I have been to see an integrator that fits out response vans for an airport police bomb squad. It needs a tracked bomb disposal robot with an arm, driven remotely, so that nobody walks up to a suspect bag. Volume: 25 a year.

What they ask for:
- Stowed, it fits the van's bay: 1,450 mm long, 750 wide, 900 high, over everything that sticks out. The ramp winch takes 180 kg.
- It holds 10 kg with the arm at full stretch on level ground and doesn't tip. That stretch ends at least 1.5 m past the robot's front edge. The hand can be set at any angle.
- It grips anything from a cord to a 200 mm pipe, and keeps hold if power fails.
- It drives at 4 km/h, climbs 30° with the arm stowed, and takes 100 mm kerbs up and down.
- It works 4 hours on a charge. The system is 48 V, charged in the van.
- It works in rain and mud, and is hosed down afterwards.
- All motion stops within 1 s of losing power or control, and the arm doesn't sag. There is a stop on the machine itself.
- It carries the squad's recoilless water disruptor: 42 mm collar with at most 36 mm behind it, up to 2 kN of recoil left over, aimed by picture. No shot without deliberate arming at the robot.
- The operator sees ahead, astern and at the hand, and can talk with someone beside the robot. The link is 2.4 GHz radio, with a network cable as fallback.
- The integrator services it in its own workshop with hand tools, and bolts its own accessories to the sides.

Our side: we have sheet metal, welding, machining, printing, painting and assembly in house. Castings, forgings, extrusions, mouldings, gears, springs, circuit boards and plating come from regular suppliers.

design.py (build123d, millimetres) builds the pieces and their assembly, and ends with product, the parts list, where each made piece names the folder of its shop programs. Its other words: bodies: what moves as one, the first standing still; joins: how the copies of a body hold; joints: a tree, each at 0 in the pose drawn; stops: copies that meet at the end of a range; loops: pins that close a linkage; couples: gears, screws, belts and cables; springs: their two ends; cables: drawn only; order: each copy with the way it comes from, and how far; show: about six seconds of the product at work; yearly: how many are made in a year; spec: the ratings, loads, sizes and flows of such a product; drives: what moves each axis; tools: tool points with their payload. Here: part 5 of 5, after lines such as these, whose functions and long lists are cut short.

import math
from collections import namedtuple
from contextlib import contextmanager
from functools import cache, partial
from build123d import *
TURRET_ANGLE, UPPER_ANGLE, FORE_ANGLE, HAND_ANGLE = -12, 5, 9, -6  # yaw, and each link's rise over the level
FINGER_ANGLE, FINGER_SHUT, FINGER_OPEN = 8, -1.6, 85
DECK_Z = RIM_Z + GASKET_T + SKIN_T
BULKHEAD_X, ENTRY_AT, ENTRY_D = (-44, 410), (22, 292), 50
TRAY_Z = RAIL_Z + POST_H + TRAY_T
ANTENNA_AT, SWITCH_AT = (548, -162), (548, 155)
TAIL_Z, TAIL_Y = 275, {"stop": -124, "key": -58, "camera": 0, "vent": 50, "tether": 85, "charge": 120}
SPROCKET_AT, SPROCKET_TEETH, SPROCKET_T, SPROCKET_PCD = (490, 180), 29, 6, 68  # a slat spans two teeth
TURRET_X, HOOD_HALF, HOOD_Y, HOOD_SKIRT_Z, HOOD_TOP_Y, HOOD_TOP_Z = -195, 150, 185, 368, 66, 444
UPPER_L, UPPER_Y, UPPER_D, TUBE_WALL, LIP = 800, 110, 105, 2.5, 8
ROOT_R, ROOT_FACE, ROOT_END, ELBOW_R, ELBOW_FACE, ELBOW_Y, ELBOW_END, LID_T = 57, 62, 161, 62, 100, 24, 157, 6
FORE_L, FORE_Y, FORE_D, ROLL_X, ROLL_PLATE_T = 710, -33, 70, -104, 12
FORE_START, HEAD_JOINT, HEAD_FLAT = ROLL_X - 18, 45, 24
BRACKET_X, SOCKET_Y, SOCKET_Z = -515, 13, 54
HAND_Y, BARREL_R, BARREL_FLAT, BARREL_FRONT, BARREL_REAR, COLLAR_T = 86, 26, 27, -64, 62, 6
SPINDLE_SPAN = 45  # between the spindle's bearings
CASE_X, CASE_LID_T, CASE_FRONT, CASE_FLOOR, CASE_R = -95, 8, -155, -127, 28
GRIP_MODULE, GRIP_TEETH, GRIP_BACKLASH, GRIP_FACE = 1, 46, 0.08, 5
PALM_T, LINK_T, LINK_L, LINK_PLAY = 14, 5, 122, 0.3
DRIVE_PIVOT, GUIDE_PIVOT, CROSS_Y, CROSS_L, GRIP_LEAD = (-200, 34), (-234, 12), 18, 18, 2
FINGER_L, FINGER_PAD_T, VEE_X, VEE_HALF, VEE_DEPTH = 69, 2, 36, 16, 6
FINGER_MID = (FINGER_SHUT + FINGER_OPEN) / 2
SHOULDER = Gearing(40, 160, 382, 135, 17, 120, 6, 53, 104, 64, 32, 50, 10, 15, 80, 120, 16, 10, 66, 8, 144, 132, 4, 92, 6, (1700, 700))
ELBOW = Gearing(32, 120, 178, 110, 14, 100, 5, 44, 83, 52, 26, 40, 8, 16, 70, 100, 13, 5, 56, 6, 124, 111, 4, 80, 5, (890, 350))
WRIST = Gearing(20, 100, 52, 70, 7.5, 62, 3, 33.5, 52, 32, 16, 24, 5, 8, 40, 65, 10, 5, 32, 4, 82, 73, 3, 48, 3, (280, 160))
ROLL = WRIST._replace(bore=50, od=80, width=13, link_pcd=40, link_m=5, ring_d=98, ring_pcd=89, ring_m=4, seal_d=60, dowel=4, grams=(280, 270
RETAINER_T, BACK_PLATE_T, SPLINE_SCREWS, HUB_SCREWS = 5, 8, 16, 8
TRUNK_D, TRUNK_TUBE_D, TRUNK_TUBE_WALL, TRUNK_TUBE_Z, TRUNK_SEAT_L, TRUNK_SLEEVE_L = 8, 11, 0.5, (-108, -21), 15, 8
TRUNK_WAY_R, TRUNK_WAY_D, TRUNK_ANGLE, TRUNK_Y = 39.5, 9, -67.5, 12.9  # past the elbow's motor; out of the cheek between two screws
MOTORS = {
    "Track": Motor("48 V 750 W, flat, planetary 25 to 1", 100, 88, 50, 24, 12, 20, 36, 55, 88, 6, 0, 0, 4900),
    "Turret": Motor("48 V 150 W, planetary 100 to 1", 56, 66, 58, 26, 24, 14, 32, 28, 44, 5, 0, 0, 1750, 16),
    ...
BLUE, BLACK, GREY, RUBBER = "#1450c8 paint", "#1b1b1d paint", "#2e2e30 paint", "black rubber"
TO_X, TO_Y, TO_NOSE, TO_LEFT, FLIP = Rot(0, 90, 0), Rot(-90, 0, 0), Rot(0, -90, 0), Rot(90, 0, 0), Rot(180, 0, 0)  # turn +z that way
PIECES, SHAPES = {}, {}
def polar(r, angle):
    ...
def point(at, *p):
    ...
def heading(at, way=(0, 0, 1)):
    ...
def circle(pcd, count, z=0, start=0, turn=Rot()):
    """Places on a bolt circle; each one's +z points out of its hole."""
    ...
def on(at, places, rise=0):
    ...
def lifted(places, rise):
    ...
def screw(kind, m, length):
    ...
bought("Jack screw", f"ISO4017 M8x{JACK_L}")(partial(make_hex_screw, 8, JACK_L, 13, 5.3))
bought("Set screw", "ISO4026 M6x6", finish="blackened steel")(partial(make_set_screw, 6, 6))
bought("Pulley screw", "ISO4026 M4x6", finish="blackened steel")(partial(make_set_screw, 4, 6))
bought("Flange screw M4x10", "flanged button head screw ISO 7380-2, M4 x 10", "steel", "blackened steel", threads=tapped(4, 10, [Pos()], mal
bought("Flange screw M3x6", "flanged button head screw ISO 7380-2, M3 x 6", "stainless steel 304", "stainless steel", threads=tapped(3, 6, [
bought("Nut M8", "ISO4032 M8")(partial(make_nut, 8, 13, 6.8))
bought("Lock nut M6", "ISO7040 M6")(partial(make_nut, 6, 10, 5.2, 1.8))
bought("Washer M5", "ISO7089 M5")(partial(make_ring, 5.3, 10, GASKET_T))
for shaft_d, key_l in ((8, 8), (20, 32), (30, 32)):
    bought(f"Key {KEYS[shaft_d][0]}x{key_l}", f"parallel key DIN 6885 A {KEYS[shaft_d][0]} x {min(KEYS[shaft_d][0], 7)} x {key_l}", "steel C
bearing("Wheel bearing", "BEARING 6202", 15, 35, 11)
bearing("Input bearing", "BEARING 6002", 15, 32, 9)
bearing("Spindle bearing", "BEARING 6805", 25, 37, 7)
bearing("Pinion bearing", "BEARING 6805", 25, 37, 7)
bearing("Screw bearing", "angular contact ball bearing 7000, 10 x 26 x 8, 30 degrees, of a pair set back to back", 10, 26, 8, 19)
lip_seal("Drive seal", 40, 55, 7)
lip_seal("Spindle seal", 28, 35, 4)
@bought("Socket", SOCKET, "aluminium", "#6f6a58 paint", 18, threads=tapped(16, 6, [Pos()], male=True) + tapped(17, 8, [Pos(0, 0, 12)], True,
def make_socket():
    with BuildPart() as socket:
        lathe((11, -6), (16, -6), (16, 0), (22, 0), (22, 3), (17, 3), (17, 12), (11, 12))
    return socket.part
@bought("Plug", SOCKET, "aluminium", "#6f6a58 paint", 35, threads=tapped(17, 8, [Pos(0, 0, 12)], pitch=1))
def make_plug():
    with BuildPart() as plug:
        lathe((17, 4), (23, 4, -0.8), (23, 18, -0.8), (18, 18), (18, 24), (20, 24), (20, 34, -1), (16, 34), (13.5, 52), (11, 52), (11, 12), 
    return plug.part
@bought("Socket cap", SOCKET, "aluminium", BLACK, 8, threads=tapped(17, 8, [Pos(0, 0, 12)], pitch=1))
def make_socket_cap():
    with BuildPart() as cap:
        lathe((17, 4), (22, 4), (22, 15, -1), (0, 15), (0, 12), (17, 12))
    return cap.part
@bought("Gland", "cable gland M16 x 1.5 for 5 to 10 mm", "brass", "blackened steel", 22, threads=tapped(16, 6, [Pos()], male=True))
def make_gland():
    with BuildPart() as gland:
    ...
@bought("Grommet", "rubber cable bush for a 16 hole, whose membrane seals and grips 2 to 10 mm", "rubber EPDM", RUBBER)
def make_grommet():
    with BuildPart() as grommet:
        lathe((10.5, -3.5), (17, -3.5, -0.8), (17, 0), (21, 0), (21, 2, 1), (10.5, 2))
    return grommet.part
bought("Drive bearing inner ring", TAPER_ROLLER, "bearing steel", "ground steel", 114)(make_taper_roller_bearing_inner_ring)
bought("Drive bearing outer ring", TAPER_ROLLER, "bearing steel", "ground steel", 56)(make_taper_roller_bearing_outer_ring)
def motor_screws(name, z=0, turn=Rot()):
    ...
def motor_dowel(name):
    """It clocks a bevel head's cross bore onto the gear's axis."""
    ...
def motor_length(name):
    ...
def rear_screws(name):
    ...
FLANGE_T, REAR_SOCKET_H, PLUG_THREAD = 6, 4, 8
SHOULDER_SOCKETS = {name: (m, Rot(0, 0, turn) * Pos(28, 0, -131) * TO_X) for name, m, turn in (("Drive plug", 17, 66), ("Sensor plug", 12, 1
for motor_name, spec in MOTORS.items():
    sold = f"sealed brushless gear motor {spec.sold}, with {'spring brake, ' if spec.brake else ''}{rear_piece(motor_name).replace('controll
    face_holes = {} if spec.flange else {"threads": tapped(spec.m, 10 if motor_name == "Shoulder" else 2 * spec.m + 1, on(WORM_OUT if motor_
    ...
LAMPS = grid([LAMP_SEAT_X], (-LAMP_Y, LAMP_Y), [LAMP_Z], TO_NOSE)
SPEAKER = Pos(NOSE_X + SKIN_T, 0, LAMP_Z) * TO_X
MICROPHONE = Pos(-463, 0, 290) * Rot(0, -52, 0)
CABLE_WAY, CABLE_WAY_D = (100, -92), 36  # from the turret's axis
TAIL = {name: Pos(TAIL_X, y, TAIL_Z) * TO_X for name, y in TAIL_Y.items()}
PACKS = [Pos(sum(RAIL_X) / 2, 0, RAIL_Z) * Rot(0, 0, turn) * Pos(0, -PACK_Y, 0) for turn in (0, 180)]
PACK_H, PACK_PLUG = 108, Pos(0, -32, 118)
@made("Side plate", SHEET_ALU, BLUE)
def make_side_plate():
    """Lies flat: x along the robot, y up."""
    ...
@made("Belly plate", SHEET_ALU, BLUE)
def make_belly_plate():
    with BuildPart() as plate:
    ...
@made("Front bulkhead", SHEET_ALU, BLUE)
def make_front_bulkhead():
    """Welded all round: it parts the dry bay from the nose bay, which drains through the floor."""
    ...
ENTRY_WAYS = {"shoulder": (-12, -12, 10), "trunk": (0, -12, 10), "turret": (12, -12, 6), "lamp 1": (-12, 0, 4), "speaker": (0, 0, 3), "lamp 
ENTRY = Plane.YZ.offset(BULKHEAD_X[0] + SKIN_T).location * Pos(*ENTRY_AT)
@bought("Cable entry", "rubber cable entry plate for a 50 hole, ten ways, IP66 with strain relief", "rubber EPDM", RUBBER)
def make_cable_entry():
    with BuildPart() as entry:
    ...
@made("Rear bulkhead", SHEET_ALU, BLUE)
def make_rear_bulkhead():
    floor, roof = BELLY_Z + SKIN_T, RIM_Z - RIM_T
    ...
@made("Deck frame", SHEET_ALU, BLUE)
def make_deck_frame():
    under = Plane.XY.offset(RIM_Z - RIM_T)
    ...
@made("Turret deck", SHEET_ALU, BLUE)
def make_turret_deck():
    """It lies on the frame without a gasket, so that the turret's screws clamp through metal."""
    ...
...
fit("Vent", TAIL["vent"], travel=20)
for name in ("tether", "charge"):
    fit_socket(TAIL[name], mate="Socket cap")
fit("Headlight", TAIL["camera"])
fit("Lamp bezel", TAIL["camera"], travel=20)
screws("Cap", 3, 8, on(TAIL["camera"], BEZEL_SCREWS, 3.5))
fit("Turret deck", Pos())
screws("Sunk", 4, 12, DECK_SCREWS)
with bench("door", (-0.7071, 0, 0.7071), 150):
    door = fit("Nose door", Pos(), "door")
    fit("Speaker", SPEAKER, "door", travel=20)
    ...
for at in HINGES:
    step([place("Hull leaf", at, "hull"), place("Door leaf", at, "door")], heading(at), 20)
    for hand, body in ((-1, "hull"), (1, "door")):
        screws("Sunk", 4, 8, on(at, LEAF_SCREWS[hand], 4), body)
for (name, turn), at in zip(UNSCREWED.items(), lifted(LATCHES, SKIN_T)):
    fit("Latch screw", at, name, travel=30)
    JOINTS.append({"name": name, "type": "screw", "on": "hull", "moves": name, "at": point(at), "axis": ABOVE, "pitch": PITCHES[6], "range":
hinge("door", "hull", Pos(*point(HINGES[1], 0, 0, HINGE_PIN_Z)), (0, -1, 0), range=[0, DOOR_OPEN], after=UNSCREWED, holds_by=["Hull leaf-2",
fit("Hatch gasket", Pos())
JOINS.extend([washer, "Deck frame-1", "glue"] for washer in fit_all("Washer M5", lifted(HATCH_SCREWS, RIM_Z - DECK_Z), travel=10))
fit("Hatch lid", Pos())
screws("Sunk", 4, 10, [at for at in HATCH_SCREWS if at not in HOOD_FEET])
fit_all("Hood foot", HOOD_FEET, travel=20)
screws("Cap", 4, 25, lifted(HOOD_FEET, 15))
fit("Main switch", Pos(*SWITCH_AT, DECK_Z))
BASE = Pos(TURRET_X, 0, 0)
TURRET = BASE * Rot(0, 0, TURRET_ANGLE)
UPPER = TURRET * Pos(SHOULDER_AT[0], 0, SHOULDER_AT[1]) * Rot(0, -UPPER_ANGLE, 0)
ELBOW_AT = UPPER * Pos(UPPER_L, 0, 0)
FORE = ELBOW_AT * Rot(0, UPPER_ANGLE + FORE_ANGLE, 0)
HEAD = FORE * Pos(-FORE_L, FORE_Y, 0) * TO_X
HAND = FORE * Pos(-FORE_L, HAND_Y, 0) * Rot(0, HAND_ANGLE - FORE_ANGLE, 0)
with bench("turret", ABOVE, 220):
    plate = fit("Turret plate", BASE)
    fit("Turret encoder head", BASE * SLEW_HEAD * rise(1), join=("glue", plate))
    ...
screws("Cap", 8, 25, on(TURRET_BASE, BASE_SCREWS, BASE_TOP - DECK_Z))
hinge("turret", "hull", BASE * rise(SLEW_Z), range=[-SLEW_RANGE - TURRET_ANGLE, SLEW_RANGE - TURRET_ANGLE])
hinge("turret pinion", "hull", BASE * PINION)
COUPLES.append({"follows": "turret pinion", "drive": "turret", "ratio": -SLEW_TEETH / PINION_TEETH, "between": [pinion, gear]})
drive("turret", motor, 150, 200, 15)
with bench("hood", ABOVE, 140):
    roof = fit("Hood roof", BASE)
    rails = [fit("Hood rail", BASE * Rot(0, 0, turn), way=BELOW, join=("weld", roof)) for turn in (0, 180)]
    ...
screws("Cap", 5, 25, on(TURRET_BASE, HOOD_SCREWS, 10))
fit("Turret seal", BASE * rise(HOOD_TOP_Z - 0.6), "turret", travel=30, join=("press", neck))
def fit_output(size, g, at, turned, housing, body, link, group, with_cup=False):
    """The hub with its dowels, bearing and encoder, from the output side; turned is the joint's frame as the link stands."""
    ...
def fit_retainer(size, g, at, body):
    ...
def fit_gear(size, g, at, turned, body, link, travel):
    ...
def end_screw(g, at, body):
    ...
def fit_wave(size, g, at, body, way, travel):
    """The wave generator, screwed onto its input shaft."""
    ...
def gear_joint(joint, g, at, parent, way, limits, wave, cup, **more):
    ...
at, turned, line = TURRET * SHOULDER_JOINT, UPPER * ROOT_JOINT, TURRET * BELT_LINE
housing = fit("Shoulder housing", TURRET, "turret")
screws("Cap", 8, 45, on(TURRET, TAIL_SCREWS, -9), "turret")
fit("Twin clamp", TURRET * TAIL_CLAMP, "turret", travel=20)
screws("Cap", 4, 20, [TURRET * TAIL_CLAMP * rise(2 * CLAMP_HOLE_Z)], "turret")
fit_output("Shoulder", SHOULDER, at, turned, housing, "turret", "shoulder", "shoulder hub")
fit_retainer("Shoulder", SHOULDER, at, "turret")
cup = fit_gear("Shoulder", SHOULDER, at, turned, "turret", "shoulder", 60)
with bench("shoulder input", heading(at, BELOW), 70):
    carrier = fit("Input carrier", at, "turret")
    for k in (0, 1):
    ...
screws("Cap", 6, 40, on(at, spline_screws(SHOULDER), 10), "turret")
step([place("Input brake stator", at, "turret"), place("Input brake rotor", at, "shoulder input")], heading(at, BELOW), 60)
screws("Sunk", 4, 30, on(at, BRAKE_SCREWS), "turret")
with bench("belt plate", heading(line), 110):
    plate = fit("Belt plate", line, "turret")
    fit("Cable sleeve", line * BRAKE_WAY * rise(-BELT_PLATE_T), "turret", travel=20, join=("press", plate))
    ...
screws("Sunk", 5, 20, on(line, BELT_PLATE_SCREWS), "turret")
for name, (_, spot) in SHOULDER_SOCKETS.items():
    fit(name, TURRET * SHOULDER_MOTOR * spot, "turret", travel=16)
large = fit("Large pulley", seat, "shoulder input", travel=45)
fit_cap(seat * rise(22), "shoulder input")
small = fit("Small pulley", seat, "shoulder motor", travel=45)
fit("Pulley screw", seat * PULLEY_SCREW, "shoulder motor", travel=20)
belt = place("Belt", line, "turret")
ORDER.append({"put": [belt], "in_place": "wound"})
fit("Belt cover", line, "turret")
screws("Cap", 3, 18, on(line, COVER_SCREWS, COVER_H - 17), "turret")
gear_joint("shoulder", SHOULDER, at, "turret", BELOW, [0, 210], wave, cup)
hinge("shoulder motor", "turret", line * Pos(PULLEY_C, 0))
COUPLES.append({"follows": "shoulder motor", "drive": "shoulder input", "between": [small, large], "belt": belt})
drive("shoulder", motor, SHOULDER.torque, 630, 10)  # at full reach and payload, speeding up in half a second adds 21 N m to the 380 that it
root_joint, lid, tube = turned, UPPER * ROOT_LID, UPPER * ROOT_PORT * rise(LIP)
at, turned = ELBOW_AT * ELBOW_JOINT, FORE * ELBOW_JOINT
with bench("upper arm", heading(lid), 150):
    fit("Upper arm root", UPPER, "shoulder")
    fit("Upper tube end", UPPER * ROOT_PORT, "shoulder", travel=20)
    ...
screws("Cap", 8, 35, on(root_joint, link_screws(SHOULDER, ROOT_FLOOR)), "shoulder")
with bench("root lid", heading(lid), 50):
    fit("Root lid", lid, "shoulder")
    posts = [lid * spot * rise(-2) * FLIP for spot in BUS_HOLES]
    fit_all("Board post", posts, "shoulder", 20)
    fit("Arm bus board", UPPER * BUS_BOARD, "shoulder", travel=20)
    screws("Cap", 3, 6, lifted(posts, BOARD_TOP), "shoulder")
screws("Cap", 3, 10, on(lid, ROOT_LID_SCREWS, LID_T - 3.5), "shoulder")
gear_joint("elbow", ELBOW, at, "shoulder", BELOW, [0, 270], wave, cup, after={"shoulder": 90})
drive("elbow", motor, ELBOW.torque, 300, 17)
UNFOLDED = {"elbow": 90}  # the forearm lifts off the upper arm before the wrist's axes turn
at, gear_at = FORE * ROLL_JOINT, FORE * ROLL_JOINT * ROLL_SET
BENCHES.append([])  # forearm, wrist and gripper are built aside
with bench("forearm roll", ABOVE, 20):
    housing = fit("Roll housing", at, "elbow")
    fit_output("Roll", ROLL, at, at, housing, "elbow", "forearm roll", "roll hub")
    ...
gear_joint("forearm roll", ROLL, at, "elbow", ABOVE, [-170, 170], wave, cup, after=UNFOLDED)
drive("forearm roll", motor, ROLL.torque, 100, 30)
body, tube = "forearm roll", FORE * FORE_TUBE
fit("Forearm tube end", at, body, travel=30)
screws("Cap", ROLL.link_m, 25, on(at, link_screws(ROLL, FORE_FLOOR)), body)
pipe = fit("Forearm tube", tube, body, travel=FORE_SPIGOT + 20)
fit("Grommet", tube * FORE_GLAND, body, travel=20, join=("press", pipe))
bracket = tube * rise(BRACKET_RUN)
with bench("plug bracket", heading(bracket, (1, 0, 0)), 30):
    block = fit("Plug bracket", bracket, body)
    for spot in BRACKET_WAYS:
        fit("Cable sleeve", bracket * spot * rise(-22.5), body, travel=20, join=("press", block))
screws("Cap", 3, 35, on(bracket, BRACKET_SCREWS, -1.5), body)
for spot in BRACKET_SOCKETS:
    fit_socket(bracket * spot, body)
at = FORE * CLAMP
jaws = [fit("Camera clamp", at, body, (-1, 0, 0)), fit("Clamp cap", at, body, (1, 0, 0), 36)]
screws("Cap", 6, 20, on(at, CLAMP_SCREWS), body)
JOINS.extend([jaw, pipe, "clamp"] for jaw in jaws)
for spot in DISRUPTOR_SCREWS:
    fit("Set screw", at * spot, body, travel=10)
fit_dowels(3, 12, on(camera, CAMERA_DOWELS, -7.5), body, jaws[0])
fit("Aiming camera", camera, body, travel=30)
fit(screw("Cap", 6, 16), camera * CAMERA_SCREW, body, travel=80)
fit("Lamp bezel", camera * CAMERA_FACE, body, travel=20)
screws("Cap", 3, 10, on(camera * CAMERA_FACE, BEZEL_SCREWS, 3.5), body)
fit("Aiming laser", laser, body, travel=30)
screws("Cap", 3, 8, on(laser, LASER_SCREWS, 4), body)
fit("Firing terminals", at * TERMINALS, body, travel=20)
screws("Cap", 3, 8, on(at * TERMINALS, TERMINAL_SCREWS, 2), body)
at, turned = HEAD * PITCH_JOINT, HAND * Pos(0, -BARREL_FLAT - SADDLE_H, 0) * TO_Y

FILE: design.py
with bench("wrist", heading(tube), 170):
    head = fit("Wrist head", HEAD, body)
    mount, middle = HEAD * WRIST_MOTOR, at * rise(WRIST_END - HEAD_FLAT)
    fit_dowels(3, 12, [mount * motor_dowel("Wrist") * rise(6.5) * FLIP], body, head)
    motor = fit_motor("Wrist", mount, body, "wrist pitch input", mount.inverse() * middle, travel=100)
    screws("Cap", 4, 14, on(mount, motor_screws("Wrist", -FLANGE_T, FLIP)), body)
    with bench("wrist gear", heading(at), 60):
        housing = fit("Wrist gear housing", at, body)
        fit_output("Wrist", WRIST, at, turned, housing, body, "wrist pitch", "pitch hub")
        fit_retainer("Wrist", WRIST, at, body)
        cup = fit_gear("Wrist", WRIST, at, turned, body, "wrist pitch", 30)
        wave = fit_wave("Wrist", WRIST, at, "wrist pitch input", BELOW, 40)
        fit("Pitch back plate", at, body, BELOW)
        screws("Cap", 3, 18, on(at, spline_screws(WRIST), BACK_PLATE_T - 3.5), body)
    screws("Cap", 5, 45, on(HEAD, HEAD_SCREWS, -9), body)
    end_screw(WRIST, middle * rise(-bevel_reach("Wrist")) * FLIP, "wrist pitch input")
    fit("Wrist cap", HEAD * WRIST_CAP, body, travel=20)
    screws("Cap", 3, 14, on(HEAD * WRIST_CAP, CAP_SCREWS, 8), body)
screws("Button", 5, 8, on(tube, FORE_TUBE_SCREWS), body)
gear_joint("wrist pitch", WRIST, at, body, ABOVE, [-120 - HAND_ANGLE + FORE_ANGLE, 120 - HAND_ANGLE + FORE_ANGLE], wave, cup, after=UNFOLDED)
drive("wrist pitch", motor, WRIST.torque, 100, 25)
body, nose = "wrist pitch", HAND * BARREL_NOSE
fit("Wrist saddle", turned, body, travel=30)
screws("Cap", WRIST.link_m, 16, on(turned, link_screws(WRIST, SADDLE_H - 4.5)), body)
with bench("barrel", heading(turned), 60):
    barrel = fit("Wrist barrel", HAND, body)
    motor = fit_motor("Spin", HAND * SPIN_MOTOR, body, "gripper roll", travel=130)
    screws("Sunk", 3, 10, on(HAND * SPIN_MOTOR, motor_screws("Spin", 5)), body)
    with bench("spindle", heading(nose), 80):
        spindle = fit("Spindle", nose, "gripper roll")
        with bench("collar", heading(nose, BELOW), 80):
            collar = fit("Barrel collar", nose, body)
            fit("Spindle seal", nose * rise(1), body, travel=20, join=("press", collar))
        fit_bearing("Spindle bearing", nose * rise(-7), "gripper roll", body, BELOW, 70, shaft=spindle)
        spacer = fit("Spindle spacer", nose * rise(-SPINDLE_SPAN), "gripper roll", BELOW, 60, ("glue", spindle))
        fit("Spindle encoder ring", nose * rise(SPIN_RING_Z - 2), "gripper roll", BELOW, 50, ("glue", spacer))
        fit_bearing("Spindle bearing", nose * rise(SPINDLE_BACK), "gripper roll", body, BELOW, shaft=spindle)
        fit("Circlip", nose * rise(SPINDLE_BACK - 1.2), "gripper roll", BELOW, 10, ("snap", spindle))
    screws("Sunk", 3, 12, on(nose, COLLAR_SCREWS, COLLAR_T), body)
    fit("Encoder head", HAND * SPIN_HEAD, body, travel=20, join=("glue", barrel))
    for x in TIE_X:
        fit("Cable saddle", HAND * Pos(x, 0, 0), body, travel=20, join=("glue", barrel))
screws("Cap", 5, 12, on(HAND, BARREL_SCREWS, 6), body)
hinge("gripper roll", body, nose, range=[-180, 180], after=UNFOLDED)  # the controller keeps to this by the spindle's absolute encoder
drive("gripper roll", motor, 15, 30, 60)

# ---- Gripper
body, axis, tips = "gripper roll", HAND * SCREW_AXIS, []
fit("Gear case lid", HAND, body, (-1, 0, 0), 20)
screws("Cap", 5, 16, on(HAND * Pos(CASE_BACK, 0, 0) * TO_NOSE, SPINDLE_SCREWS), body)
with bench("gripper", heading(axis), 30):
    case = fit("Gear case", HAND, body)
    mount = HAND * GRIP_MOTOR
    motor = fit_motor("Grip", mount, body, "grip motor", Rot(0, 0, 180 / GRIP_TEETH))
    screws("Sunk", 3, 10, on(mount, motor_screws("Grip", 5)), body)
    with bench("lead screw", heading(axis), 70):
        lead = fit("Lead screw", axis, "grip screw")
        for z in (-6, -14):
            fit_bearing("Screw bearing", axis * rise(z), "grip screw", body, BELOW, 60, shaft=lead)
        fit("Screw spacer", axis * rise(GEAR_Z + 10), "grip screw", BELOW, 40)
        fit("Key 2x8", axis * rise(GEAR_Z + 6), "grip screw", (1, 0, 0), 10, ("press", lead))
    with bench("palm", heading(axis), 80):
        palm = fit("Palm", HAND, body)
        cross_at = HAND * Pos(cross_x(FINGER_ANGLE), 0, 0)
        cross = fit("Crosshead", cross_at, "grip", travel=20)
        for y in (-CROSS_Y, CROSS_Y):
            fit("Crosshead pin", cross_at * Pos(0, y, -12), "grip", travel=30, join=("press", cross))
    screws("Cap", 4, 40, on(axis, circle(34, 4, CASE_FRONT - CASE_FLOOR, 45, FLIP)), body)
    wheel = fit("Grip gear", axis * rise(GEAR_Z), "grip screw", BELOW, 30)
    fit("Lock nut M6", axis * rise(GEAR_Z) * FLIP, "grip screw", travel=20)
    pinion = fit("Grip gear", mount * rise(20) * Rot(0, 0, 180 / GRIP_TEETH) * FLIP, "grip motor", BELOW, 30, ("glue", motor[1]))
    box = HAND * BOX
    fit("Camera box", box, body, BELOW, 40)
    screws("Cap", 4, 10, on(mount, rear_screws("Grip"), 4), body)
    with bench("gripper camera", heading(box, BELOW), 30):
        lid = fit("Camera box lid", box, body)
        fit("Gripper camera", box * Pos(BOX_DROP, 0, BOX_FRONT), body, travel=20, join=("glue", lid))
    screws("Button", 3, 8, on(box, BOX_SCREWS, 3), body)
    for hand, name in ((-1, "left"), (1, "right")):
        outward = Rot(0, 0, 180) * (FLIP if hand > 0 else Rot())  # x forward, y outward
        swing = Pos(*polar(LINK_L, 180 - hand * FINGER_ANGLE))
        roots = [HAND * Pos(x, hand * y, 0) for x, y in (DRIVE_PIVOT, GUIDE_PIVOT)]
        finger = fit("Finger", roots[1] * swing * outward, f"{name} finger", (1, 0, 0))
        tips.append([fit("Finger pad", roots[1] * swing * outward * spot, f"{name} finger", travel=3, join=("glue", finger)) for spot in FINGER_PADS][-1])
        for kind, root in zip(("drive", "guide"), roots):
            lean = outward * Rot(0, 0, FINGER_ANGLE) * FLIP
            links = [fit(f"{kind.title()} link", root * rise(up * (LINK_TOP - LINK_T / 2)) * lean, f"{name} {kind} link", (0, 0, up * hand), 9) for up in (-1, 1)]
            for at in (root, root * swing):
                pin = fit("Link pin", at, f"{name} {kind} link", travel=32, join=("press", *links))
                fit("Pin clip", at * rise(-LINK_TOP - 0.75), f"{name} {kind} link", BELOW, 6, ("snap", pin))
            hinge(f"{name} {kind} link", body, root, (0, 0, -hand))
        hinge(f"{name} finger", f"{name} drive link", roots[0] * swing, (0, 0, -hand))
        LOOPS.append({"between": [f"{name} guide link", f"{name} finger"], "at": point(roots[1] * swing), "axis": heading(HAND)})
        LOOPS.append({"between": [f"{name} drive link", "grip"], "type": "slot", "at": point(cross_at, 0, hand * CROSS_Y, 0), "axis": heading(HAND), "along": heading(roots[0] * lean, (*polar(1, 90 + FINGER_MID), 0))})
    fit("Spot lamp", HAND, body, travel=20)
    screws("Cap", 3, 10, on(HAND, SPOT_SCREWS, 3), body)
    fit("Gland", HAND * CASE_GLAND, body, travel=20)
    fit("Cable sleeve", HAND * CASE_WAY * rise(-CASE_SLEEVE_IN), body, travel=20, join=("press", "Gear case-1"))
for spot in LID_SCREWS:
    BENCHES[-1].append({"put": [place(screw("Cap", 4, 16), HAND * spot, body)], "path": [heading(HAND, (19, 0, 0)), heading(HAND, (0, 0, math.copysign(60, spot.position.Z)))]})
ORDER.append({"group": "forearm", "steps": BENCHES.pop()})
fit_dowels(5, 20, on(FORE, CHEEK_DOWELS, -10), "elbow", "Elbow cheek-1")
step(["@forearm"], heading(FORE, (-1, 0, 0)), 200)
for spot in lifted(CHEEK_SCREWS, ROLL_PLATE_T):
    ORDER.append({"put": [place(screw("Cap", 8, 30), FORE * spot, "elbow")], "path": [heading(FORE, (-38, 0, 0)), heading(FORE, (0, 0, math.copysign(40, spot.position.Z)))]})
# The forearm's trunk is drawn through the elbow with bare contacts; they go into their plug, which lies under the lid.
fit("Elbow lid", ELBOW_AT * ELBOW_LID, "shoulder", travel=20)
screws("Sunk", 3, 10, on(ELBOW_AT * ELBOW_LID, ELBOW_LID_SCREWS, ELBOW_LID_T), "shoulder")
step([place(name, Pos(*ANTENNA_AT, DECK_Z), "hull") for name in ("Antenna base", "Antenna")], ABOVE, 30)
GRIP_RANGE = [round(cross_x(FINGER_ANGLE) - cross_x(angle), 2) for angle in (FINGER_SHUT, FINGER_OPEN)]
JOINTS.append({"name": "grip", "type": "slide", "on": body, "moves": "grip", "at": point(cross_at), "axis": heading(axis), "range": GRIP_RANGE})
STOPS.extend({"joint": "grip", "at": end, "between": pair} for end, pair in zip(GRIP_RANGE, (tips, [cross, palm])))
hinge("grip screw", body, axis)
hinge("grip motor", body, mount, BELOW)
COUPLES.append({"follows": "grip screw", "drive": "grip", "ratio": -360 / GRIP_LEAD, "between": [lead, cross]})
COUPLES.append({"follows": "grip motor", "drive": "grip screw", "ratio": -1, "between": [pinion, wheel]})
drive("grip", motor, 1550, 3300, 6.7, brake=False)  # the screw locks itself; at its peak a finger presses 400 N near shut, 290 N half open


# ======== Cables

CABLES = []


def cable(d, *runs, r=None):
    """A run is (body, frame, corner, ...); each corner is rounded to r, or as far as its neighbours allow."""
    corners = [(body, Vector(point(frame, *spot))) for body, frame, *spots in runs for spot in spots]
    legs = [b - a for (_, a), (_, b) in zip(corners, corners[1:])]
    turns = [0] + [math.tan(math.radians(a.get_angle(b)) / 2) for a, b in zip(legs, legs[1:])] + [0]
    room = [leg.length / max(a + b, 1e-6) for leg, a, b in zip(legs, turns, turns[1:])]
    stations = [(*corners[0], legs[0])]
    for k, (body, corner) in enumerate(corners[1:-1], 1):
        run = turns[k] * min(r or 4 * d, room[k - 1], room[k])
        stations += [(body, corner - legs[k - 1].normalized() * run, legs[k - 1]), (body, corner + legs[k].normalized() * run, legs[k])]
    stations.append((*corners[-1], legs[-1]))
    apart = [here for here, ahead in zip(stations, stations[1:]) if (here[1] - ahead[1]).length > 0.5] + stations[-1:]
    CABLES.append({"d": d, "finish": RUBBER, "through": [[body, [round(v, 2) for v in spot], [round(v, 4) for v in way.normalized()]] for body, spot, way in apart]})


def wire(d, *corners):
    cable(d, ("hull", Pos(), *corners))


def terminal(name, x=0, y=0):
    """A place on top of a module, from its middle."""
    return MODULES[name].x + x, MODULES[name].y + y, TRAY_Z + MODULES[name].height


def pad_of(plug):
    """The foot of a plug on the safety board."""
    return point(BOARD_AT, *BOARD_PLUGS[plug], BOARD_TOP)


def jumper(d, start, end, z):
    """Up from one terminal, across at this height and down to the other."""
    wire(d, start, (*start[:2], z), (*end[:2], z), end)


def lead(d, start, z, *corners):
    wire(d, start, (*start[:2], z), *corners)


def mouth(at, *runs):
    """Points along the axis of a plug, gland or sensor."""
    return [point(at, 0, 0, run) for run in runs]


def entry(name):
    """A cable's diameter, and its points behind and ahead of the front bulkhead."""
    y, z, d = ENTRY_WAYS[name]
    return d, point(ENTRY, y, z, 60), point(ENTRY, y, z, -20)


def to_door(name, start, aside, at, *runs):
    """From the tray to a unit on the door; the bight in the nose bay lets the door open."""
    d, behind, ahead = entry(name)
    cable(d, ("hull", Pos(), start, (*start[:2], behind[2] + 12), (behind[0] + 25, behind[1], behind[2] + 3), behind, ahead, (-200 - 2 * (ahead[2] - ENTRY_AT[1]), *ahead[1:]), (-245, aside, 104), (-350, aside, 104)), ("door", Pos(), *mouth(at, *runs)))


# ---- In the hull
PLUG_END = 52
for at, hand in zip(PACKS, (-1, 1)):  # plus to the contactor, minus to the return bar
    jumper(8, point(at * PACK_PLUG, hand * -9, 0, 0), terminal("Contactor", -14, 14 * hand), 314)
    jumper(8, point(at * PACK_PLUG, hand * 9, 0, 0), terminal("Fuse block", -12, 8 * hand + 12), 304)
jumper(12, terminal("Contactor", 18, -10), terminal("Fuse block", 33, -6), 322)
jumper(5, terminal("Contactor", 2, 20), terminal("Fuse block", 14, -16), 302)
for at, hand, y in zip(CONTROLLERS, (-1, 1), (14, 30)):  # to each track's controller, and on to its motor
    face = at * rise(TRACK_CONTROLLER.height)
    wire(13, (370, y, 245), (482, hand * 28, 275), *mouth(face * Pos(0, 10), 44, 0))
    wire(10, *mouth(face * Pos(-hand * 40, -6), 0, 52), (SPROCKET_AT[0], hand * 72, SPROCKET_AT[1] + MOTORS["Track"].d / 2))
TURRET_DRIVER = point(BASE * PINION, 0, -28, -162)
d, behind, ahead = entry("turret")
lead(d, terminal("Fuse block", -44, 2), 296, (150, 42, 296), (70, *behind[1:]), ahead, (TURRET_DRIVER[0], *ahead[1:]), (TURRET_DRIVER[0], ahead[1], TURRET_DRIVER[2]), TURRET_DRIVER)
for name, spot, y, aside in zip(("shoulder", "trunk"), HOOD_PLUGS, (-22, -10), (6, -6)):
    (d, behind, ahead), well, inner = entry(name), (TURRET_X + CABLE_WAY[0] + aside, CABLE_WAY[1] + aside), point(back * spot, 0, 0, -6)
    start = terminal("Fuse block", -44, y)
    lead(d, start, 296, (150, start[1], 296), (70, *behind[1:]), ahead, (well[0], *ahead[1:]), (*well, ahead[2]), (*well, inner[2] - 2), inner)
(d, behind, ahead), well, inner = entry("firing"), (TURRET_X + CABLE_WAY[0] + 9, CABLE_WAY[1] - 9), point(back * HOOD_PLUGS[1], 0, -7, -6)
lead(d, pad_of("firing"), 285, (120, 47, 287), (70, *behind[1:]), ahead, (well[0], *ahead[1:]), (*well, ahead[2]), (*well, inner[2] - 2), inner)
jumper(4, terminal("Fuse block", -30, -24), terminal("Converter 24 V", 45, 0), 308)
jumper(4, terminal("Fuse block", -30, -14), terminal("Converter 12 V", 45, 0), 323)
jumper(4, terminal("Converter 12 V", -40, 0), terminal("Computer", -55, -40), 318)
jumper(3, terminal("Converter 12 V", 45, -20), terminal("Radio", -45, 20), 277)
jumper(3, terminal("Computer", 60, 50), terminal("Network switch", -40, 30), 288)
jumper(4, terminal("Computer", 60, -20), terminal("Fuse block", -36, 18), 290)
jumper(4, terminal("Converter 24 V", 45, 20), pad_of("supply"), 285)
jumper(4, terminal("Computer", 60, -40), pad_of("computer"), 289)
jumper(4, pad_of("relay"), terminal("Safety relay", 38, -12), 281)
jumper(3, pad_of("contactor"), terminal("Contactor", -24, 0), 296)
jumper(3, terminal("Contactor", -24, 8), terminal("Safety relay", 38, 0), 310)
jumper(3, terminal("Computer", 40, -45), terminal("Safety relay", 38, 12), 288)
jumper(4, pad_of("brakes"), terminal("Fuse block", -36, 8), 280)
jumper(5, terminal("Computer", 60, 30), terminal("Network switch", -40, 10), 296)
jumper(5, terminal("Network switch", 0, -20), terminal("Radio", 10, 20), 323)
lead(5, terminal("Safety relay", -30, -12), 316, (240, -90, 322), (440, TAIL_Y["stop"], 316), *mouth(TAIL["stop"], -80, -EMERGENCY_STOP_DEEP))
lead(4, pad_of("key"), 316, (440, -20, 316), *mouth(TAIL["key"], -70, -30))
lead(4, pad_of("lamp 3"), 328, (440, 8, 320), *mouth(TAIL["camera"], -80, -42))
lead(3, terminal("Computer", 50, -45), 320, (440, 14, 320), *mouth(TAIL["camera"] * Pos(0, 10), -80, -42))
lead(4, terminal("Fuse block", 10, 16), 310, (400, 150, 310), (460, 155, 310), (500, 155, 272), (*SWITCH_AT, 272), (*SWITCH_AT, DECK_Z - 34))
lead(5, terminal("Radio", 45, -20), 310, (460, -150, 310), (500, ANTENNA_AT[1], 290), (*ANTENNA_AT, 290), (*ANTENNA_AT, DECK_Z - 10))
lead(5, terminal("Network switch", 40, -20), 309, (400, 72, 309), (470, 72, 309), *mouth(TAIL["tether"], -60, -6))
lead(9, terminal("Fuse block", 36, 24), 318, (440, 110, 316), *mouth(TAIL["charge"], -60, -6))
for k, at in enumerate(LAMPS, 1):
    to_door(f"lamp {k}", pad_of(f"lamp {k}"), at.position.Y, at, -100, -42)
    to_door(f"video {k}", terminal("Computer", 20 - 20 * k, -45), 1.12 * at.position.Y, at * Pos(0, 0.12 * at.position.Y), -100, -42)

to_door("speaker", terminal("Computer", 30, -45), 0, SPEAKER, 80, 28)
to_door("microphone", terminal("Computer", -10, -45), 25, MICROPHONE, -60, -5)
wire(2, *mouth(BASE * SLEW_HEAD, 32, -162), (TURRET_DRIVER[0] - 60, TURRET_DRIVER[1] + 28, TURRET_DRIVER[2]), (TURRET_DRIVER[0] - 28, TURRET_DRIVER[1] + 28, TURRET_DRIVER[2]))

# ---- From the hood over the deck to the turret, and on to the shoulder drive and the upper arm
drive_plug, sensor_plug = (SHOULDER_MOTOR * spot * plug_outlet(name) for name, (_, spot) in SHOULDER_SOCKETS.items())
clamped = [point(TAIL_CLAMP, 45, y, CLAMP_HOLE_Z) for y in (-CLAMP_HOLE_Y, CLAMP_HOLE_Y)]
cable(10, ("hull", back * HOOD_PLUGS[0], (0, 0, PLUG_END), (0, 0, 260)), ("hull", Pos(), (215, 0, 404)), ("turret", TURRET, (215, clamped[0][1], 432), clamped[0], point(TAIL_CLAMP, -17, -CLAMP_HOLE_Y, CLAMP_HOLE_Z), *mouth(drive_plug, 10, 0)), r=200)
cable(10, ("hull", back * HOOD_PLUGS[1], (0, 0, PLUG_END), (0, 0, 215)), ("hull", Pos(), (180, 25, 388)), ("turret", TURRET, (215, clamped[1][1], 426), clamped[1], (-25, *clamped[1][1:]), (-28, 74, 490), (-52, 104, 461), (-125, 228, 452), (-15, 245, 450)), ("shoulder", UPPER, *mouth(ROOT_PORT * rise(LIP) * TRUNK_GLAND, 36, -43), *mouth(BUS_BOARD * Pos(BUS_PLUG_X, BUS_PLUG_Y[0]), 39, BOARD_T)), r=200)
cable(2, ("turret", TURRET, *mouth(SHOULDER_JOINT * head_place(SHOULDER), 12, 33), *mouth(sensor_plug * Pos(-1.5, 0), 12, 0)))
cable(3, ("turret", TURRET * BELT_LINE, (BRAKE_D / 2, 0, -4), (BRAKE_D / 2 + 4, 0, 2.5), (150, 0, 2.5), (BRAKE_WAY.position.X, 0, 14), (BRAKE_WAY.position.X, 0, -24)), ("turret", TURRET, (60, -20, 494), (20, -8, 494.5), (-64, -8, 494.5), *mouth(sensor_plug * Pos(1.5, 0), 12, 0)))

# ---- Upper arm
roll_ways = on(ROLL_JOINT * ROLL_MOTOR, ROLL_CAN_HOLES)
elbow_driver = UPPER_L - MOTORS["Elbow"].reach - motor_length("Elbow")
cable(6, ("shoulder", UPPER, *mouth(BUS_BOARD * Pos(BUS_PLUG_X, BUS_PLUG_Y[1]), BOARD_T, 39), (elbow_driver, UPPER_Y, 0)))
# On the elbow's axis the trunk keeps its length in every pose. It is laid with the elbow at mid range, and its loose cores twist
# by 135 degrees either way over the 400 mm from the hub's sleeve to the cable rod.
past_motor, under_lid = UPPER_Y + TRUNK_WAY_R, ELBOW_END - TRUNK_D / 2 - 0.5
out_of_cheek = polar(74, TRUNK_ANGLE)
cable(TRUNK_D, ("shoulder", UPPER, *mouth(BUS_BOARD * Pos(BUS_PLUG_X, BUS_PLUG_Y[2]), BOARD_T, 39), (130, UPPER_Y, 10), (260, UPPER_Y - 22, 32), (440, UPPER_Y - 22, 32), (525, past_motor - 2, 0), (UPPER_L - 125, past_motor, 0), (UPPER_L - 70, past_motor, 0), (UPPER_L - 35, under_lid, 0), (UPPER_L, under_lid, 0)),
      ("elbow", FORE, (0, TRUNK_Y, 0), (out_of_cheek[0], TRUNK_Y, out_of_cheek[1]), *mouth(roll_ways[2], 29, -14)), r=3 * TRUNK_D)
cable(2, ("shoulder", ELBOW_AT, *mouth(ELBOW_JOINT * head_place(ELBOW), 12, 32), (-110, 48, 20), (-150, 70, 50), (-183, UPPER_Y - 5, 66), (-183, UPPER_Y - 4, 38), (-250, UPPER_Y - 4, 34), (-250, UPPER_Y - 4, 24)))

# ---- Forearm
# The trunk ends on the roll controller, which passes it on to both sockets.
for way, socket, d in zip(roll_ways, ELBOW_SOCKETS, (6, 8)):
    cable(d, ("elbow", FORE, *mouth(way, -12, 28), (-40, socket.position.Y, socket.position.Z + 2), *mouth(socket, -30, -6)))
cable(2, ("elbow", FORE, *mouth(ROLL_JOINT * head_place(ROLL), 12, 26), *mouth(roll_ways[0] * Pos(0, -4), 8, -12)))
# The loop to the wrist and the camera's coiled lead wind round the tube as it rolls.
# Inside the tube the leads to the wrist have 200 mm to spare, so that they are plugged in before its motor slides in.
fore_way, wrist_socket = FORE_TUBE * FORE_GLAND, HEAD_JOINT + motor_length("Wrist") + REAR_SOCKET_H - FORE_L
spare = [point(FORE_TUBE, *polar(37, 255 + 90 * k), 165 + 11 * k) for k in range(9)]
cable(8, ("elbow", FORE, *mouth(ELBOW_SOCKETS[1], PLUG_END, 82), (-198, 32, 58), (-140, 70, 48), (-195, 110, 32)), ("forearm roll", FORE, (-248, 70, 40), *mouth(fore_way, 32, -45), *spare, (-450, FORE_Y, 0), (wrist_socket, FORE_Y, 0)), r=30)
camera_tail = CLAMP * CAMERA * CAMERA_FACE
coil = [point(Pos(-196, -72, 62) * TO_NOSE, *polar(17.2, 45 - 90 * k), 1.5 * k) for k in range(14)]
cable(5, ("elbow", FORE, *mouth(ELBOW_SOCKETS[0], PLUG_END, 78), *coil[:8]), ("forearm roll", FORE, *coil[8:], *mouth(camera_tail, -122, -92)))
cable(3, ("forearm roll", FORE, *mouth(camera_tail * Pos(14, 0), -82, -112), *mouth(CLAMP * LASER * Pos(0, 0, 13) * TO_X * FLIP, -62, -42)), r=20)
cable(3, ("forearm roll", FORE, *mouth(camera_tail, -92, -104), (-232, -79, 24), (-235, -79, -44), *mouth(CLAMP * TERMINALS * Pos(0, 0, 8) * TO_Y, 45, 12)))
bracket = FORE_TUBE * rise(BRACKET_RUN)
for way in BRACKET_WAYS:
    y = way.position.Y
    cable(5, ("forearm roll", FORE * bracket, (SOCKET_Z - 5, y, 0), (10, y, 0), (16, y, -105), (-18, y, -105), (-18, y, -30), (0, 0.25 * y, 5), (0, 0.25 * y, BRACKET_X - wrist_socket)))
cable(2, ("forearm roll", HEAD * PITCH_JOINT * head_place(WRIST), (0, 0, 12), (0, 0, 26)), ("forearm roll", FORE * bracket * BRACKET_SOCKETS[1], (0, 0, 75), (0, 0, PLUG_END)))

# ---- Wrist and gripper
spin_rear = SPIN_MOTOR.position.X + motor_length("Spin")
cable(10, ("forearm roll", FORE * bracket * BRACKET_SOCKETS[0], (0, 0, PLUG_END), (0, 0, 130)), ("forearm roll", FORE, (-FORE_L - 44, FORE_Y - 55, 42), (-FORE_L - 37, FORE_Y - 11, -76), (-FORE_L + 112, FORE_Y + 52, -82)), ("wrist pitch", HAND, (spin_rear + 55, -12, 0), (spin_rear, -12, 0)), r=200)
# This one slides in its guides, and draws on the bight behind the barrel as the gripper rolls.
cable(8, ("wrist pitch", HAND, (spin_rear, 10, -13), (spin_rear + 50, 14, -15), (spin_rear + 50, 0, BARREL_R + 7), (-76, 0, BARREL_R + 7)), ("gripper roll", HAND, (-88, -12, 92), *mouth(CASE_GLAND, 56, -5)), r=200)
cable(2, ("wrist pitch", HAND, *mouth(SPIN_HEAD, 12, 20), (spin_rear - 7, 32, 0), (spin_rear - 7, MOTORS["Spin"].d / 2, 0)))
cable(4, ("gripper roll", HAND, *mouth(CASE_WAY * Pos(0, 1), -22, 14), (CASE_WAY.position.X, CASE_R + 14, -84), (-185, 0, -84), *mouth(BOX * Pos(30, 0), 34, -17), *mouth(BOX, -17, -REAR_SOCKET_H)))
cable(2, ("gripper roll", HAND * BOX, (0, 3.2, -REAR_SOCKET_H), (0, 3.2, -12), (0, 17, -12), (20, 17, -11), (20, 4.5, -11), (20, 4.5, BOX_FRONT + 20)))
cable(2, ("gripper roll", HAND, *mouth(CASE_WAY * Pos(0, -2), -22, 8), (-160, 30, 38), (-160, 0, 37), (-172, 0, 37)))

def copies(name):
    return [at * SHAPES[name]() for at in PLACES[name]]


if __name__ == "__main__":
    assembly = Compound(children=[
        *copies("Belly plate"),  # Belly plate
        *copies("Front bulkhead"),  # Front bulkhead
        *copies("Rear bulkhead"),  # Rear bulkhead
        *copies("Battery rail"),  # Battery rail
        *copies("Pivot block"),  # Pivot block
        *copies("Floor tie"),  # Floor tie
        *copies("Stop block"),  # Stop block
        *copies("Side plate"),  # Side plate
        *copies("Tension lug"),  # Tension lug
        *copies("Drive ring"),  # Drive ring
        *copies("Tapped boss"),  # Tapped boss
        *copies("Button screw M5x6"),  # Button screw M5x6
        *copies("Nose brace"),  # Nose brace
        *copies("Deck frame"),  # Deck frame
        *copies("Stop guard"),  # Stop guard
        *copies("Cable entry"),  # Cable entry
        *copies("Ballast"),  # Ballast
        *copies("Drive housing"),  # Drive housing
        *copies("Drive shaft"),  # Drive shaft
        *copies("Drive bearing inner ring"),  # Drive bearing inner ring
        *copies("Drive bearing outer ring"),  # Drive bearing outer ring
        *copies("Key 6x32"),  # Key 6x32
        *copies("Drive spacer"),  # Drive spacer
        *copies("Drive seal"),  # Drive seal
        *copies("Key 8x32"),  # Key 8x32
        *copies("Track motor"),  # Track motor
        *copies("Track encoder"),  # Track encoder
        *copies("Track brake"),  # Track brake
        *copies("Track motor shaft"),  # Track motor shaft
        *copies("Cap screw M6x16"),  # Cap screw M6x16
        *copies("Cap screw M6x45"),  # Cap screw M6x45
        *copies("Cap screw M8x30"),  # Cap screw M8x30
        *copies("Sprocket hub"),  # Sprocket hub
        *copies("Sprocket"),  # Sprocket
        *copies("Cap screw M6x35"),  # Cap screw M6x35
        *copies("Lock nut M6"),  # Lock nut M6
        *copies("Shaft washer"),  # Shaft washer
        *copies("Stop pin"),  # Stop pin
        *copies("Pivot pin"),  # Pivot pin
        *copies("Swing arm"),  # Swing arm
        *copies("Pivot bush"),  # Pivot bush
        *copies("Wheel axle"),  # Wheel axle
        *copies("Left spring"),  # Left spring
        *copies("End cap"),  # End cap
        *copies("Sunk screw M5x12"),  # Sunk screw M5x12
        *copies("Bump sleeve"),  # Bump sleeve
        *copies("Road wheel"),  # Road wheel
        *copies("Wheel spacer"),  # Wheel spacer
        *copies("Wheel bearing inner ring"),  # Wheel bearing inner ring
        *copies("Wheel bearing outer ring"),  # Wheel bearing outer ring
        *copies("Tyre"),  # Tyre
        *copies("Hub cap"),  # Hub cap
        *copies("Roller base"),  # Roller base
        *copies("Stub axle"),  # Stub axle
        *copies("Return roller"),  # Return roller
        *copies("Flange screw M3x6"),  # Flange screw M3x6
        *copies("Idler plate"),  # Idler plate
        *copies("Idler slider"),  # Idler slider
        *copies("Nut M8"),  # Nut M8
        *copies("Jack screw"),  # Jack screw
        *copies("Idler"),  # Idler
        *copies("Track chain"),  # Track chain
        *copies("Track pad"),  # Track pad
        *copies("Right spring"),  # Right spring
        *copies("Track controller"),  # Track controller
        *copies("Battery pack"),  # Battery pack
        *copies("Cap screw M6x12"),  # Cap screw M6x12
        *copies("Tray post"),  # Tray post
        *copies("Electronics tray"),  # Electronics tray
        *copies("Computer"),  # Computer
        *copies("Cap screw M4x6"),  # Cap screw M4x6
        *copies("Radio"),  # Radio
        *copies("Network switch"),  # Network switch
        *copies("Converter 24 V"),  # Converter 24 V
        *copies("Converter 12 V"),  # Converter 12 V
        *copies("Safety relay"),  # Safety relay
        *copies("Contactor"),  # Contactor
        *copies("Fuse block"),  # Fuse block
        *copies("Board post"),  # Board post
        *copies("Safety board"),  # Safety board
        *copies("Cap screw M3x6"),  # Cap screw M3x6
        *copies("Stop button body"),  # Stop button body
        *copies("Stop button head"),  # Stop button head
        *copies("Stop button nut"),  # Stop button nut
        *copies("Stop button contacts"),  # Stop button contacts
        *copies("Arming switch"),  # Arming switch
        *copies("Vent"),  # Vent
        *copies("Socket"),  # Socket
        *copies("Socket cap"),  # Socket cap
        *copies("Headlight"),  # Headlight
        *copies("Lamp bezel"),  # Lamp bezel
        *copies("Cap screw M3x8"),  # Cap screw M3x8
        *copies("Turret deck"),  # Turret deck
        *copies("Sunk screw M4x12"),  # Sunk screw M4x12
        *copies("Nose door"),  # Nose door
        *copies("Speaker"),  # Speaker
        *copies("Microphone"),  # Microphone
        *copies("Nose guard"),  # Nose guard
        *copies("Button screw M4x8"),  # Button screw M4x8
        *copies("Cap screw M3x16"),  # Cap screw M3x16
        *copies("Latch plate"),  # Latch plate
        *copies("Hull leaf"),  # Hull leaf
        *copies("Door leaf"),  # Door leaf
        *copies("Sunk screw M4x8"),  # Sunk screw M4x8
        *copies("Latch screw"),  # Latch screw
        *copies("Hatch gasket"),  # Hatch gasket
        *copies("Washer M5"),  # Washer M5
        *copies("Hatch lid"),  # Hatch lid
        *copies("Sunk screw M4x10"),  # Sunk screw M4x10
        *copies("Hood foot"),  # Hood foot
        *copies("Cap screw M4x25"),  # Cap screw M4x25
        *copies("Main switch"),  # Main switch
        *copies("Turret plate"),  # Turret plate
        *copies("Turret encoder head"),  # Turret encoder head
        *copies("Dowel 10x14"),  # Dowel 10x14
        *copies("Turret motor"),  # Turret motor
        *copies("Turret encoder and controller"),  # Turret encoder and controller
        *copies("Turret brake"),  # Turret brake
        *copies("Turret motor shaft"),  # Turret motor shaft
        *copies("Sunk screw M5x16"),  # Sunk screw M5x16
        *copies("Turret neck"),  # Turret neck
        *copies("Turret encoder ring"),  # Turret encoder ring
        *copies("Turret gear"),  # Turret gear
        *copies("Dowel 10x22"),  # Dowel 10x22
        *copies("Slewing ring inner"),  # Slewing ring inner
        *copies("Slewing ring outer"),  # Slewing ring outer
        *copies("Cap screw M5x30"),  # Cap screw M5x30
        *copies("Sunk screw M5x25"),  # Sunk screw M5x25
        *copies("Turret pinion"),  # Turret pinion
        *copies("Pinion bridge"),  # Pinion bridge
        *copies("Pinion bearing inner ring"),  # Pinion bearing inner ring
        *copies("Pinion bearing outer ring"),  # Pinion bearing outer ring
        *copies("Cap screw M8x25"),  # Cap screw M8x25
        *copies("Hood roof"),  # Hood roof
        *copies("Hood rail"),  # Hood rail
        *copies("Hood front"),  # Hood front
        *copies("Hood back"),  # Hood back
        *copies("Hood panel"),  # Hood panel
        *copies("Button screw M3x6"),  # Button screw M3x6
        *copies("Plug"),  # Plug
        *copies("Cap screw M5x25"),  # Cap screw M5x25
        *copies("Turret seal"),  # Turret seal
        *copies("Shoulder housing"),  # Shoulder housing
        *copies("Cap screw M8x45"),  # Cap screw M8x45
        *copies("Twin clamp"),  # Twin clamp
        *copies("Cap screw M4x20"),  # Cap screw M4x20
        *copies("Shoulder hub"),  # Shoulder hub
        *copies("Dowel 6x24"),  # Dowel 6x24
        *copies("Shoulder encoder ring"),  # Shoulder encoder ring
        *copies("Shoulder bearing inner ring"),  # Shoulder bearing inner ring
        *copies("Shoulder bearing outer ring"),  # Shoulder bearing outer ring
        *copies("Encoder head"),  # Encoder head
        *copies("Shoulder retainer"),  # Shoulder retainer
        *copies("Sunk screw M4x16"),  # Sunk screw M4x16
        *copies("Shoulder seal"),  # Shoulder seal
        *copies("Shoulder circular spline"),  # Shoulder circular spline
        *copies("Shoulder flexspline"),  # Shoulder flexspline
        *copies("Cap screw M10x25"),  # Cap screw M10x25
        *copies("Input carrier"),  # Input carrier
        *copies("Input bearing inner ring"),  # Input bearing inner ring
        *copies("Input bearing outer ring"),  # Input bearing outer ring
        *copies("Input bearing ring"),  # Input bearing ring
        *copies("Shoulder input shaft"),  # Shoulder input shaft
        *copies("Shoulder wave generator"),  # Shoulder wave generator
        *copies("Cap screw M6x40"),  # Cap screw M6x40
        *copies("Input brake stator"),  # Input brake stator
        *copies("Input brake rotor"),  # Input brake rotor
        *copies("Sunk screw M4x30"),  # Sunk screw M4x30
        *copies("Belt plate"),  # Belt plate
        *copies("Cable sleeve"),  # Cable sleeve
        *copies("Shoulder motor"),  # Shoulder motor
        *copies("Shoulder encoder and controller"),  # Shoulder encoder and controller
        *copies("Shoulder brake"),  # Shoulder brake
        *copies("Shoulder motor shaft"),  # Shoulder motor shaft
        *copies("Shoulder motor can"),  # Shoulder motor can
        *copies("Grommet"),  # Grommet
        *copies("Button screw M5x12"),  # Button screw M5x12
        *copies("Sunk screw M5x20"),  # Sunk screw M5x20
        *copies("Drive plug"),  # Drive plug
        *copies("Sensor plug"),  # Sensor plug
        *copies("Large pulley"),  # Large pulley
        *copies("Small pulley"),  # Small pulley
        *copies("Pulley screw"),  # Pulley screw
        *copies("Belt"),  # Belt
        *copies("Belt cover"),  # Belt cover
        *copies("Cap screw M3x18"),  # Cap screw M3x18
        *copies("Upper arm root"),  # Upper arm root
        *copies("Upper tube end"),  # Upper tube end
        *copies("Cap screw M6x20"),  # Cap screw M6x20
        *copies("Upper tube"),  # Upper tube
        *copies("Cable rod"),  # Cable rod
        *copies("Button screw M3x8"),  # Button screw M3x8
        *copies("Elbow housing"),  # Elbow housing
        *copies("Elbow circular spline"),  # Elbow circular spline
        *copies("Dowel 3x12"),  # Dowel 3x12
        *copies("Elbow motor"),  # Elbow motor
        *copies("Elbow encoder and controller"),  # Elbow encoder and controller
        *copies("Elbow brake"),  # Elbow brake
        *copies("Elbow motor shaft"),  # Elbow motor shaft
        *copies("Cap screw M4x14"),  # Cap screw M4x14
        *copies("Elbow input shaft"),  # Elbow input shaft
        *copies("Elbow wave generator"),  # Elbow wave generator
        *copies("Retaining ring"),  # Retaining ring
        *copies("Trunk tube"),  # Trunk tube
        *copies("Trunk sleeve"),  # Trunk sleeve
        *copies("Elbow hub"),  # Elbow hub
        *copies("Dowel 5x20"),  # Dowel 5x20
        *copies("Elbow encoder ring"),  # Elbow encoder ring
        *copies("Elbow bearing inner ring"),  # Elbow bearing inner ring
        *copies("Elbow bearing outer ring"),  # Elbow bearing outer ring
        *copies("Elbow flexspline"),  # Elbow flexspline
        *copies("Cap screw M8x20"),  # Cap screw M8x20
        *copies("Elbow retainer"),  # Elbow retainer
        *copies("Elbow seal"),  # Elbow seal
        *copies("Elbow lid"),  # Elbow lid
        *copies("Sunk screw M3x10"),  # Sunk screw M3x10
        *copies("Button screw M6x8"),  # Button screw M6x8
        *copies("Elbow cheek"),  # Elbow cheek
        *copies("Cap screw M6x25"),  # Cap screw M6x25
        *copies("Cap screw M8x35"),  # Cap screw M8x35
        *copies("Root lid"),  # Root lid
        *copies("Arm bus board"),  # Arm bus board
        *copies("Cap screw M3x10"),  # Cap screw M3x10
        *copies("Roll housing"),  # Roll housing
        *copies("Roll hub"),  # Roll hub
        *copies("Dowel 4x16"),  # Dowel 4x16
        *copies("Roll encoder ring"),  # Roll encoder ring
        *copies("Roll bearing inner ring"),  # Roll bearing inner ring
        *copies("Roll bearing outer ring"),  # Roll bearing outer ring
        *copies("Roll plate"),  # Roll plate
        *copies("Sunk screw M4x20"),  # Sunk screw M4x20
        *copies("Roll seal"),  # Roll seal
        *copies("Wrist circular spline"),  # Wrist circular spline
        *copies("Wrist flexspline"),  # Wrist flexspline
        *copies("Cap screw M5x16"),  # Cap screw M5x16
        *copies("Roll motor plate"),  # Roll motor plate
        *copies("Roll motor"),  # Roll motor
        *copies("Roll encoder and controller"),  # Roll encoder and controller
        *copies("Roll brake"),  # Roll brake
        *copies("Roll motor shaft"),  # Roll motor shaft
        *copies("Sunk screw M3x12"),  # Sunk screw M3x12
        *copies("Wrist wave generator"),  # Wrist wave generator
        *copies("Roll motor can"),  # Roll motor can
        *copies("Forearm tube end"),  # Forearm tube end
        *copies("Forearm tube"),  # Forearm tube
        *copies("Plug bracket"),  # Plug bracket
        *copies("Cap screw M3x35"),  # Cap screw M3x35
        *copies("Camera clamp"),  # Camera clamp
        *copies("Clamp cap"),  # Clamp cap
        *copies("Set screw"),  # Set screw
        *copies("Aiming camera"),  # Aiming camera
        *copies("Aiming laser"),  # Aiming laser
        *copies("Firing terminals"),  # Firing terminals
        *copies("Wrist head"),  # Wrist head
        *copies("Wrist motor"),  # Wrist motor
        *copies("Wrist encoder and controller"),  # Wrist encoder and controller
        *copies("Wrist brake"),  # Wrist brake
        *copies("Wrist motor shaft"),  # Wrist motor shaft
        *copies("Wrist gear housing"),  # Wrist gear housing
        *copies("Wrist hub"),  # Wrist hub
        *copies("Wrist encoder ring"),  # Wrist encoder ring
        *copies("Wrist bearing inner ring"),  # Wrist bearing inner ring
        *copies("Wrist bearing outer ring"),  # Wrist bearing outer ring
        *copies("Wrist retainer"),  # Wrist retainer
        *copies("Wrist seal"),  # Wrist seal
        *copies("Wrist input shaft"),  # Wrist input shaft
        *copies("Flange screw M4x10"),  # Flange screw M4x10
        *copies("Pitch back plate"),  # Pitch back plate
        *copies("Cap screw M5x45"),  # Cap screw M5x45
        *copies("Wrist cap"),  # Wrist cap
        *copies("Cap screw M3x14"),  # Cap screw M3x14
        *copies("Button screw M5x8"),  # Button screw M5x8
        *copies("Wrist saddle"),  # Wrist saddle
        *copies("Cap screw M4x16"),  # Cap screw M4x16
        *copies("Wrist barrel"),  # Wrist barrel
        *copies("Spin motor"),  # Spin motor
        *copies("Spin encoder and controller"),  # Spin encoder and controller
        *copies("Spin brake"),  # Spin brake
        *copies("Spin motor shaft"),  # Spin motor shaft
        *copies("Spindle"),  # Spindle
        *copies("Barrel collar"),  # Barrel collar
        *copies("Spindle seal"),  # Spindle seal
        *copies("Spindle bearing inner ring"),  # Spindle bearing inner ring
        *copies("Spindle bearing outer ring"),  # Spindle bearing outer ring
        *copies("Spindle spacer"),  # Spindle spacer
        *copies("Spindle encoder ring"),  # Spindle encoder ring
        *copies("Circlip"),  # Circlip
        *copies("Cable saddle"),  # Cable saddle
        *copies("Cap screw M5x12"),  # Cap screw M5x12
        *copies("Gear case lid"),  # Gear case lid
        *copies("Gear case"),  # Gear case
        *copies("Grip motor"),  # Grip motor
        *copies("Grip encoder and controller"),  # Grip encoder and controller
        *copies("Grip motor shaft"),  # Grip motor shaft
        *copies("Lead screw"),  # Lead screw
        *copies("Screw bearing inner ring"),  # Screw bearing inner ring
        *copies("Screw bearing outer ring"),  # Screw bearing outer ring
        *copies("Screw spacer"),  # Screw spacer
        *copies("Key 2x8"),  # Key 2x8
        *copies("Palm"),  # Palm
        *copies("Crosshead"),  # Crosshead
        *copies("Crosshead pin"),  # Crosshead pin
        *copies("Cap screw M4x40"),  # Cap screw M4x40
        *copies("Grip gear"),  # Grip gear
        *copies("Camera box"),  # Camera box
        *copies("Cap screw M4x10"),  # Cap screw M4x10
        *copies("Camera box lid"),  # Camera box lid
        *copies("Gripper camera"),  # Gripper camera
        *copies("Finger"),  # Finger
        *copies("Finger pad"),  # Finger pad
        *copies("Drive link"),  # Drive link
        *copies("Link pin"),  # Link pin
        *copies("Pin clip"),  # Pin clip
        *copies("Guide link"),  # Guide link
        *copies("Spot lamp"),  # Spot lamp
        *copies("Gland"),  # Gland
        *copies("Antenna base"),  # Antenna base
        *copies("Antenna"),  # Antenna
    ])

product = {
    "name": "Tracked bomb disposal robot",
    "yearly": 25,
    "pieces": PIECES,
    "bodies": BODIES,
    "joins": JOINS,
    "joints": JOINTS,
    "stops": STOPS,
    "loops": LOOPS,
    "couples": COUPLES,
    "springs": SPRINGS,
    "drives": DRIVES,
    "tools": [{"on": "Palm-1", "at": point(HAND, GUIDE_PIVOT[0] - LINK_L - FINGER_L / 2, 0, 0), "payload_kg": 10}],
    # Rails: 48 V from the two packs (each with protection and an 80 A fuse), by single cores of 16 mm2 (8 mm): plus to the 200 A
    #   contactor, minus to the fuse block's return bar. One core of 35 mm2 (12 mm) takes the switched plus to the fuse block: 80 A
    #   with all drives at their rating, 175 A for seconds. One of 6 mm2 (5 mm), behind the 30 A fuse on the contactor's live stud,
    #   feeds the live ways: the charge socket (20 A, 2 x 2.5 mm2 in 9 mm) and, through the main switch, the converters for
    #   24 V 8 A and 12 V 8 A (5 A each). Nothing exceeds 58 V; there is no mains.
    # 12 V goes to the radio and the computer, and from the computer to the network switch; it doesn't leave the hull. CAN and video
    #   go in one 4 mm lead to the fuse block's hub. The safety board sends there three brake supplies (tracks; turret and shoulder;
    #   arm), fused at 1.6 A each, and the arm's own 12 V, from a short-proof 2 A converter behind a 1 A fuse.
    # Track motors, 750 W each: own controller on the rear bulkhead (17 A rated, 60 A for seconds), 40 A slow fuse, 2 x 6 mm2 and
    #   signals in 13 mm; 10 mm on to the motor, with its phases, brake and encoder.
    # Turret motor, 150 W: own controller, 10 A fuse, 2 x 1 mm2 and signals in 6 mm; its encoder head has a 2 mm lead to it.
    # Shoulder motor, 400 W: own controller, 20 A fuse, 2 x 2.5 mm2 and signals in 10 mm, by the upper hood plug and the drive plug.
    #   From the sensor plug a 3 mm lead opens the brake on the reducer's input together with the motor's own.
    # Arm trunk: 25 A fuse, 2 x 2.5 mm2 in 10 mm with brake supply, 12 V, CAN, two video pairs and the screened firing pair, from the
    #   lower hood plug to the arm bus board. From there, behind a 15 A fuse each, 6 mm to the elbow controller (250 W, 12 A) and 8 mm,
    #   with all the signals, along the elbow's axis and into the roll motor's can, to the roll controller (100 W, 5 A).
    # Each controller passes the cable on, behind a fuse for the smaller cores. From the roll controller 6 mm go to the left socket
    #   of the roll plate, and by the 5 mm coil to the aiming camera, the laser and the firing terminals; 8 mm go to the right
    #   socket, and by the loop into the tube, to the wrist controller (100 W, 5 A).
    # From there 5 mm to the plug bracket, 10 mm under the wrist to the spin controller (60 W, 3 A), and 8 mm on over the
    #   gripper to the gear case, with leads to the spot lamp and to the grip controller (40 W, 2 A), which feeds the gripper camera.
    # Each of the six axes has an absolute encoder on its output, with a 2 mm lead to its controller; the wrist's goes by the
    #   bracket's second plug.
    # Brakes (9, 24 V, 2.9 A in all) close by spring; each controller opens its own from its brake supply.
    # Stop button: each of its two contacts has its own channel of the safety relay (5 mm cable). The relay's force-guided contacts,
    #   two in series, feed the contactor's coil and the brake supplies, and it watches the contactor's mirror contact. It also drops
    #   if the safety board's watchdog misses the computer's heartbeat for 0.5 s, and comes back only on a reset from the operator's
    #   console. Computer, radio, cameras and lamps stay on.
    # Firing: the safety relay's output, a 1.6 A fuse, the key switch on the tail and the arm relay, which only a train of pulses
    #   holds, light the key's red lamp and start a short-proof converter, 6.5 V 3 A. The fire relay, worked by a controller of its own
    #   on the console's signed telegram and only in a listed pose, puts that across the pair for 0.2 s: 2.6 A in a cartridge and line of 2.5 ohm,
    #   and 5.6 A in all on the 24 V rail. At all other times it parts both cores from source and ground and shorts them, with no fuse
    #   in between. The pair has the board's only Micro-Fit plug, and a screened 3 mm lead of its own as far as the lower hood plug.
    # Headlights and rear lamp: 4 mm and a 0.63 A fuse each from the safety board. Their cameras, the speaker and the microphone: 3 mm each to the computer.
    # Network: 5 mm from computer to switch, radio and tether socket; 5 mm coaxial cable to the antenna. There is no fan.
    "cables": CABLES,
    "order": ORDER,
    "show": [
        {"move": {"left track": 360, "right track": 360}, "seconds": 1.2},
        {"move": {"shoulder": 95, "elbow": 80, "turret": 45}, "seconds": 1.5},
        {"move": {"shoulder": 150, "elbow": 115, "turret": 12, "wrist pitch": -20, "grip": GRIP_RANGE[1]}, "seconds": 1.2},
        {"move": {"grip": 2}, "seconds": 0.6},
        {"move": {"shoulder": 100, "elbow": 95, "turret": -60, "forearm roll": 60, "wrist pitch": 40, "gripper roll": 90}, "seconds": 1.5},
    ],
    "spec": {"grams": 150000, "volts": 48, "run_hours": 4},
}
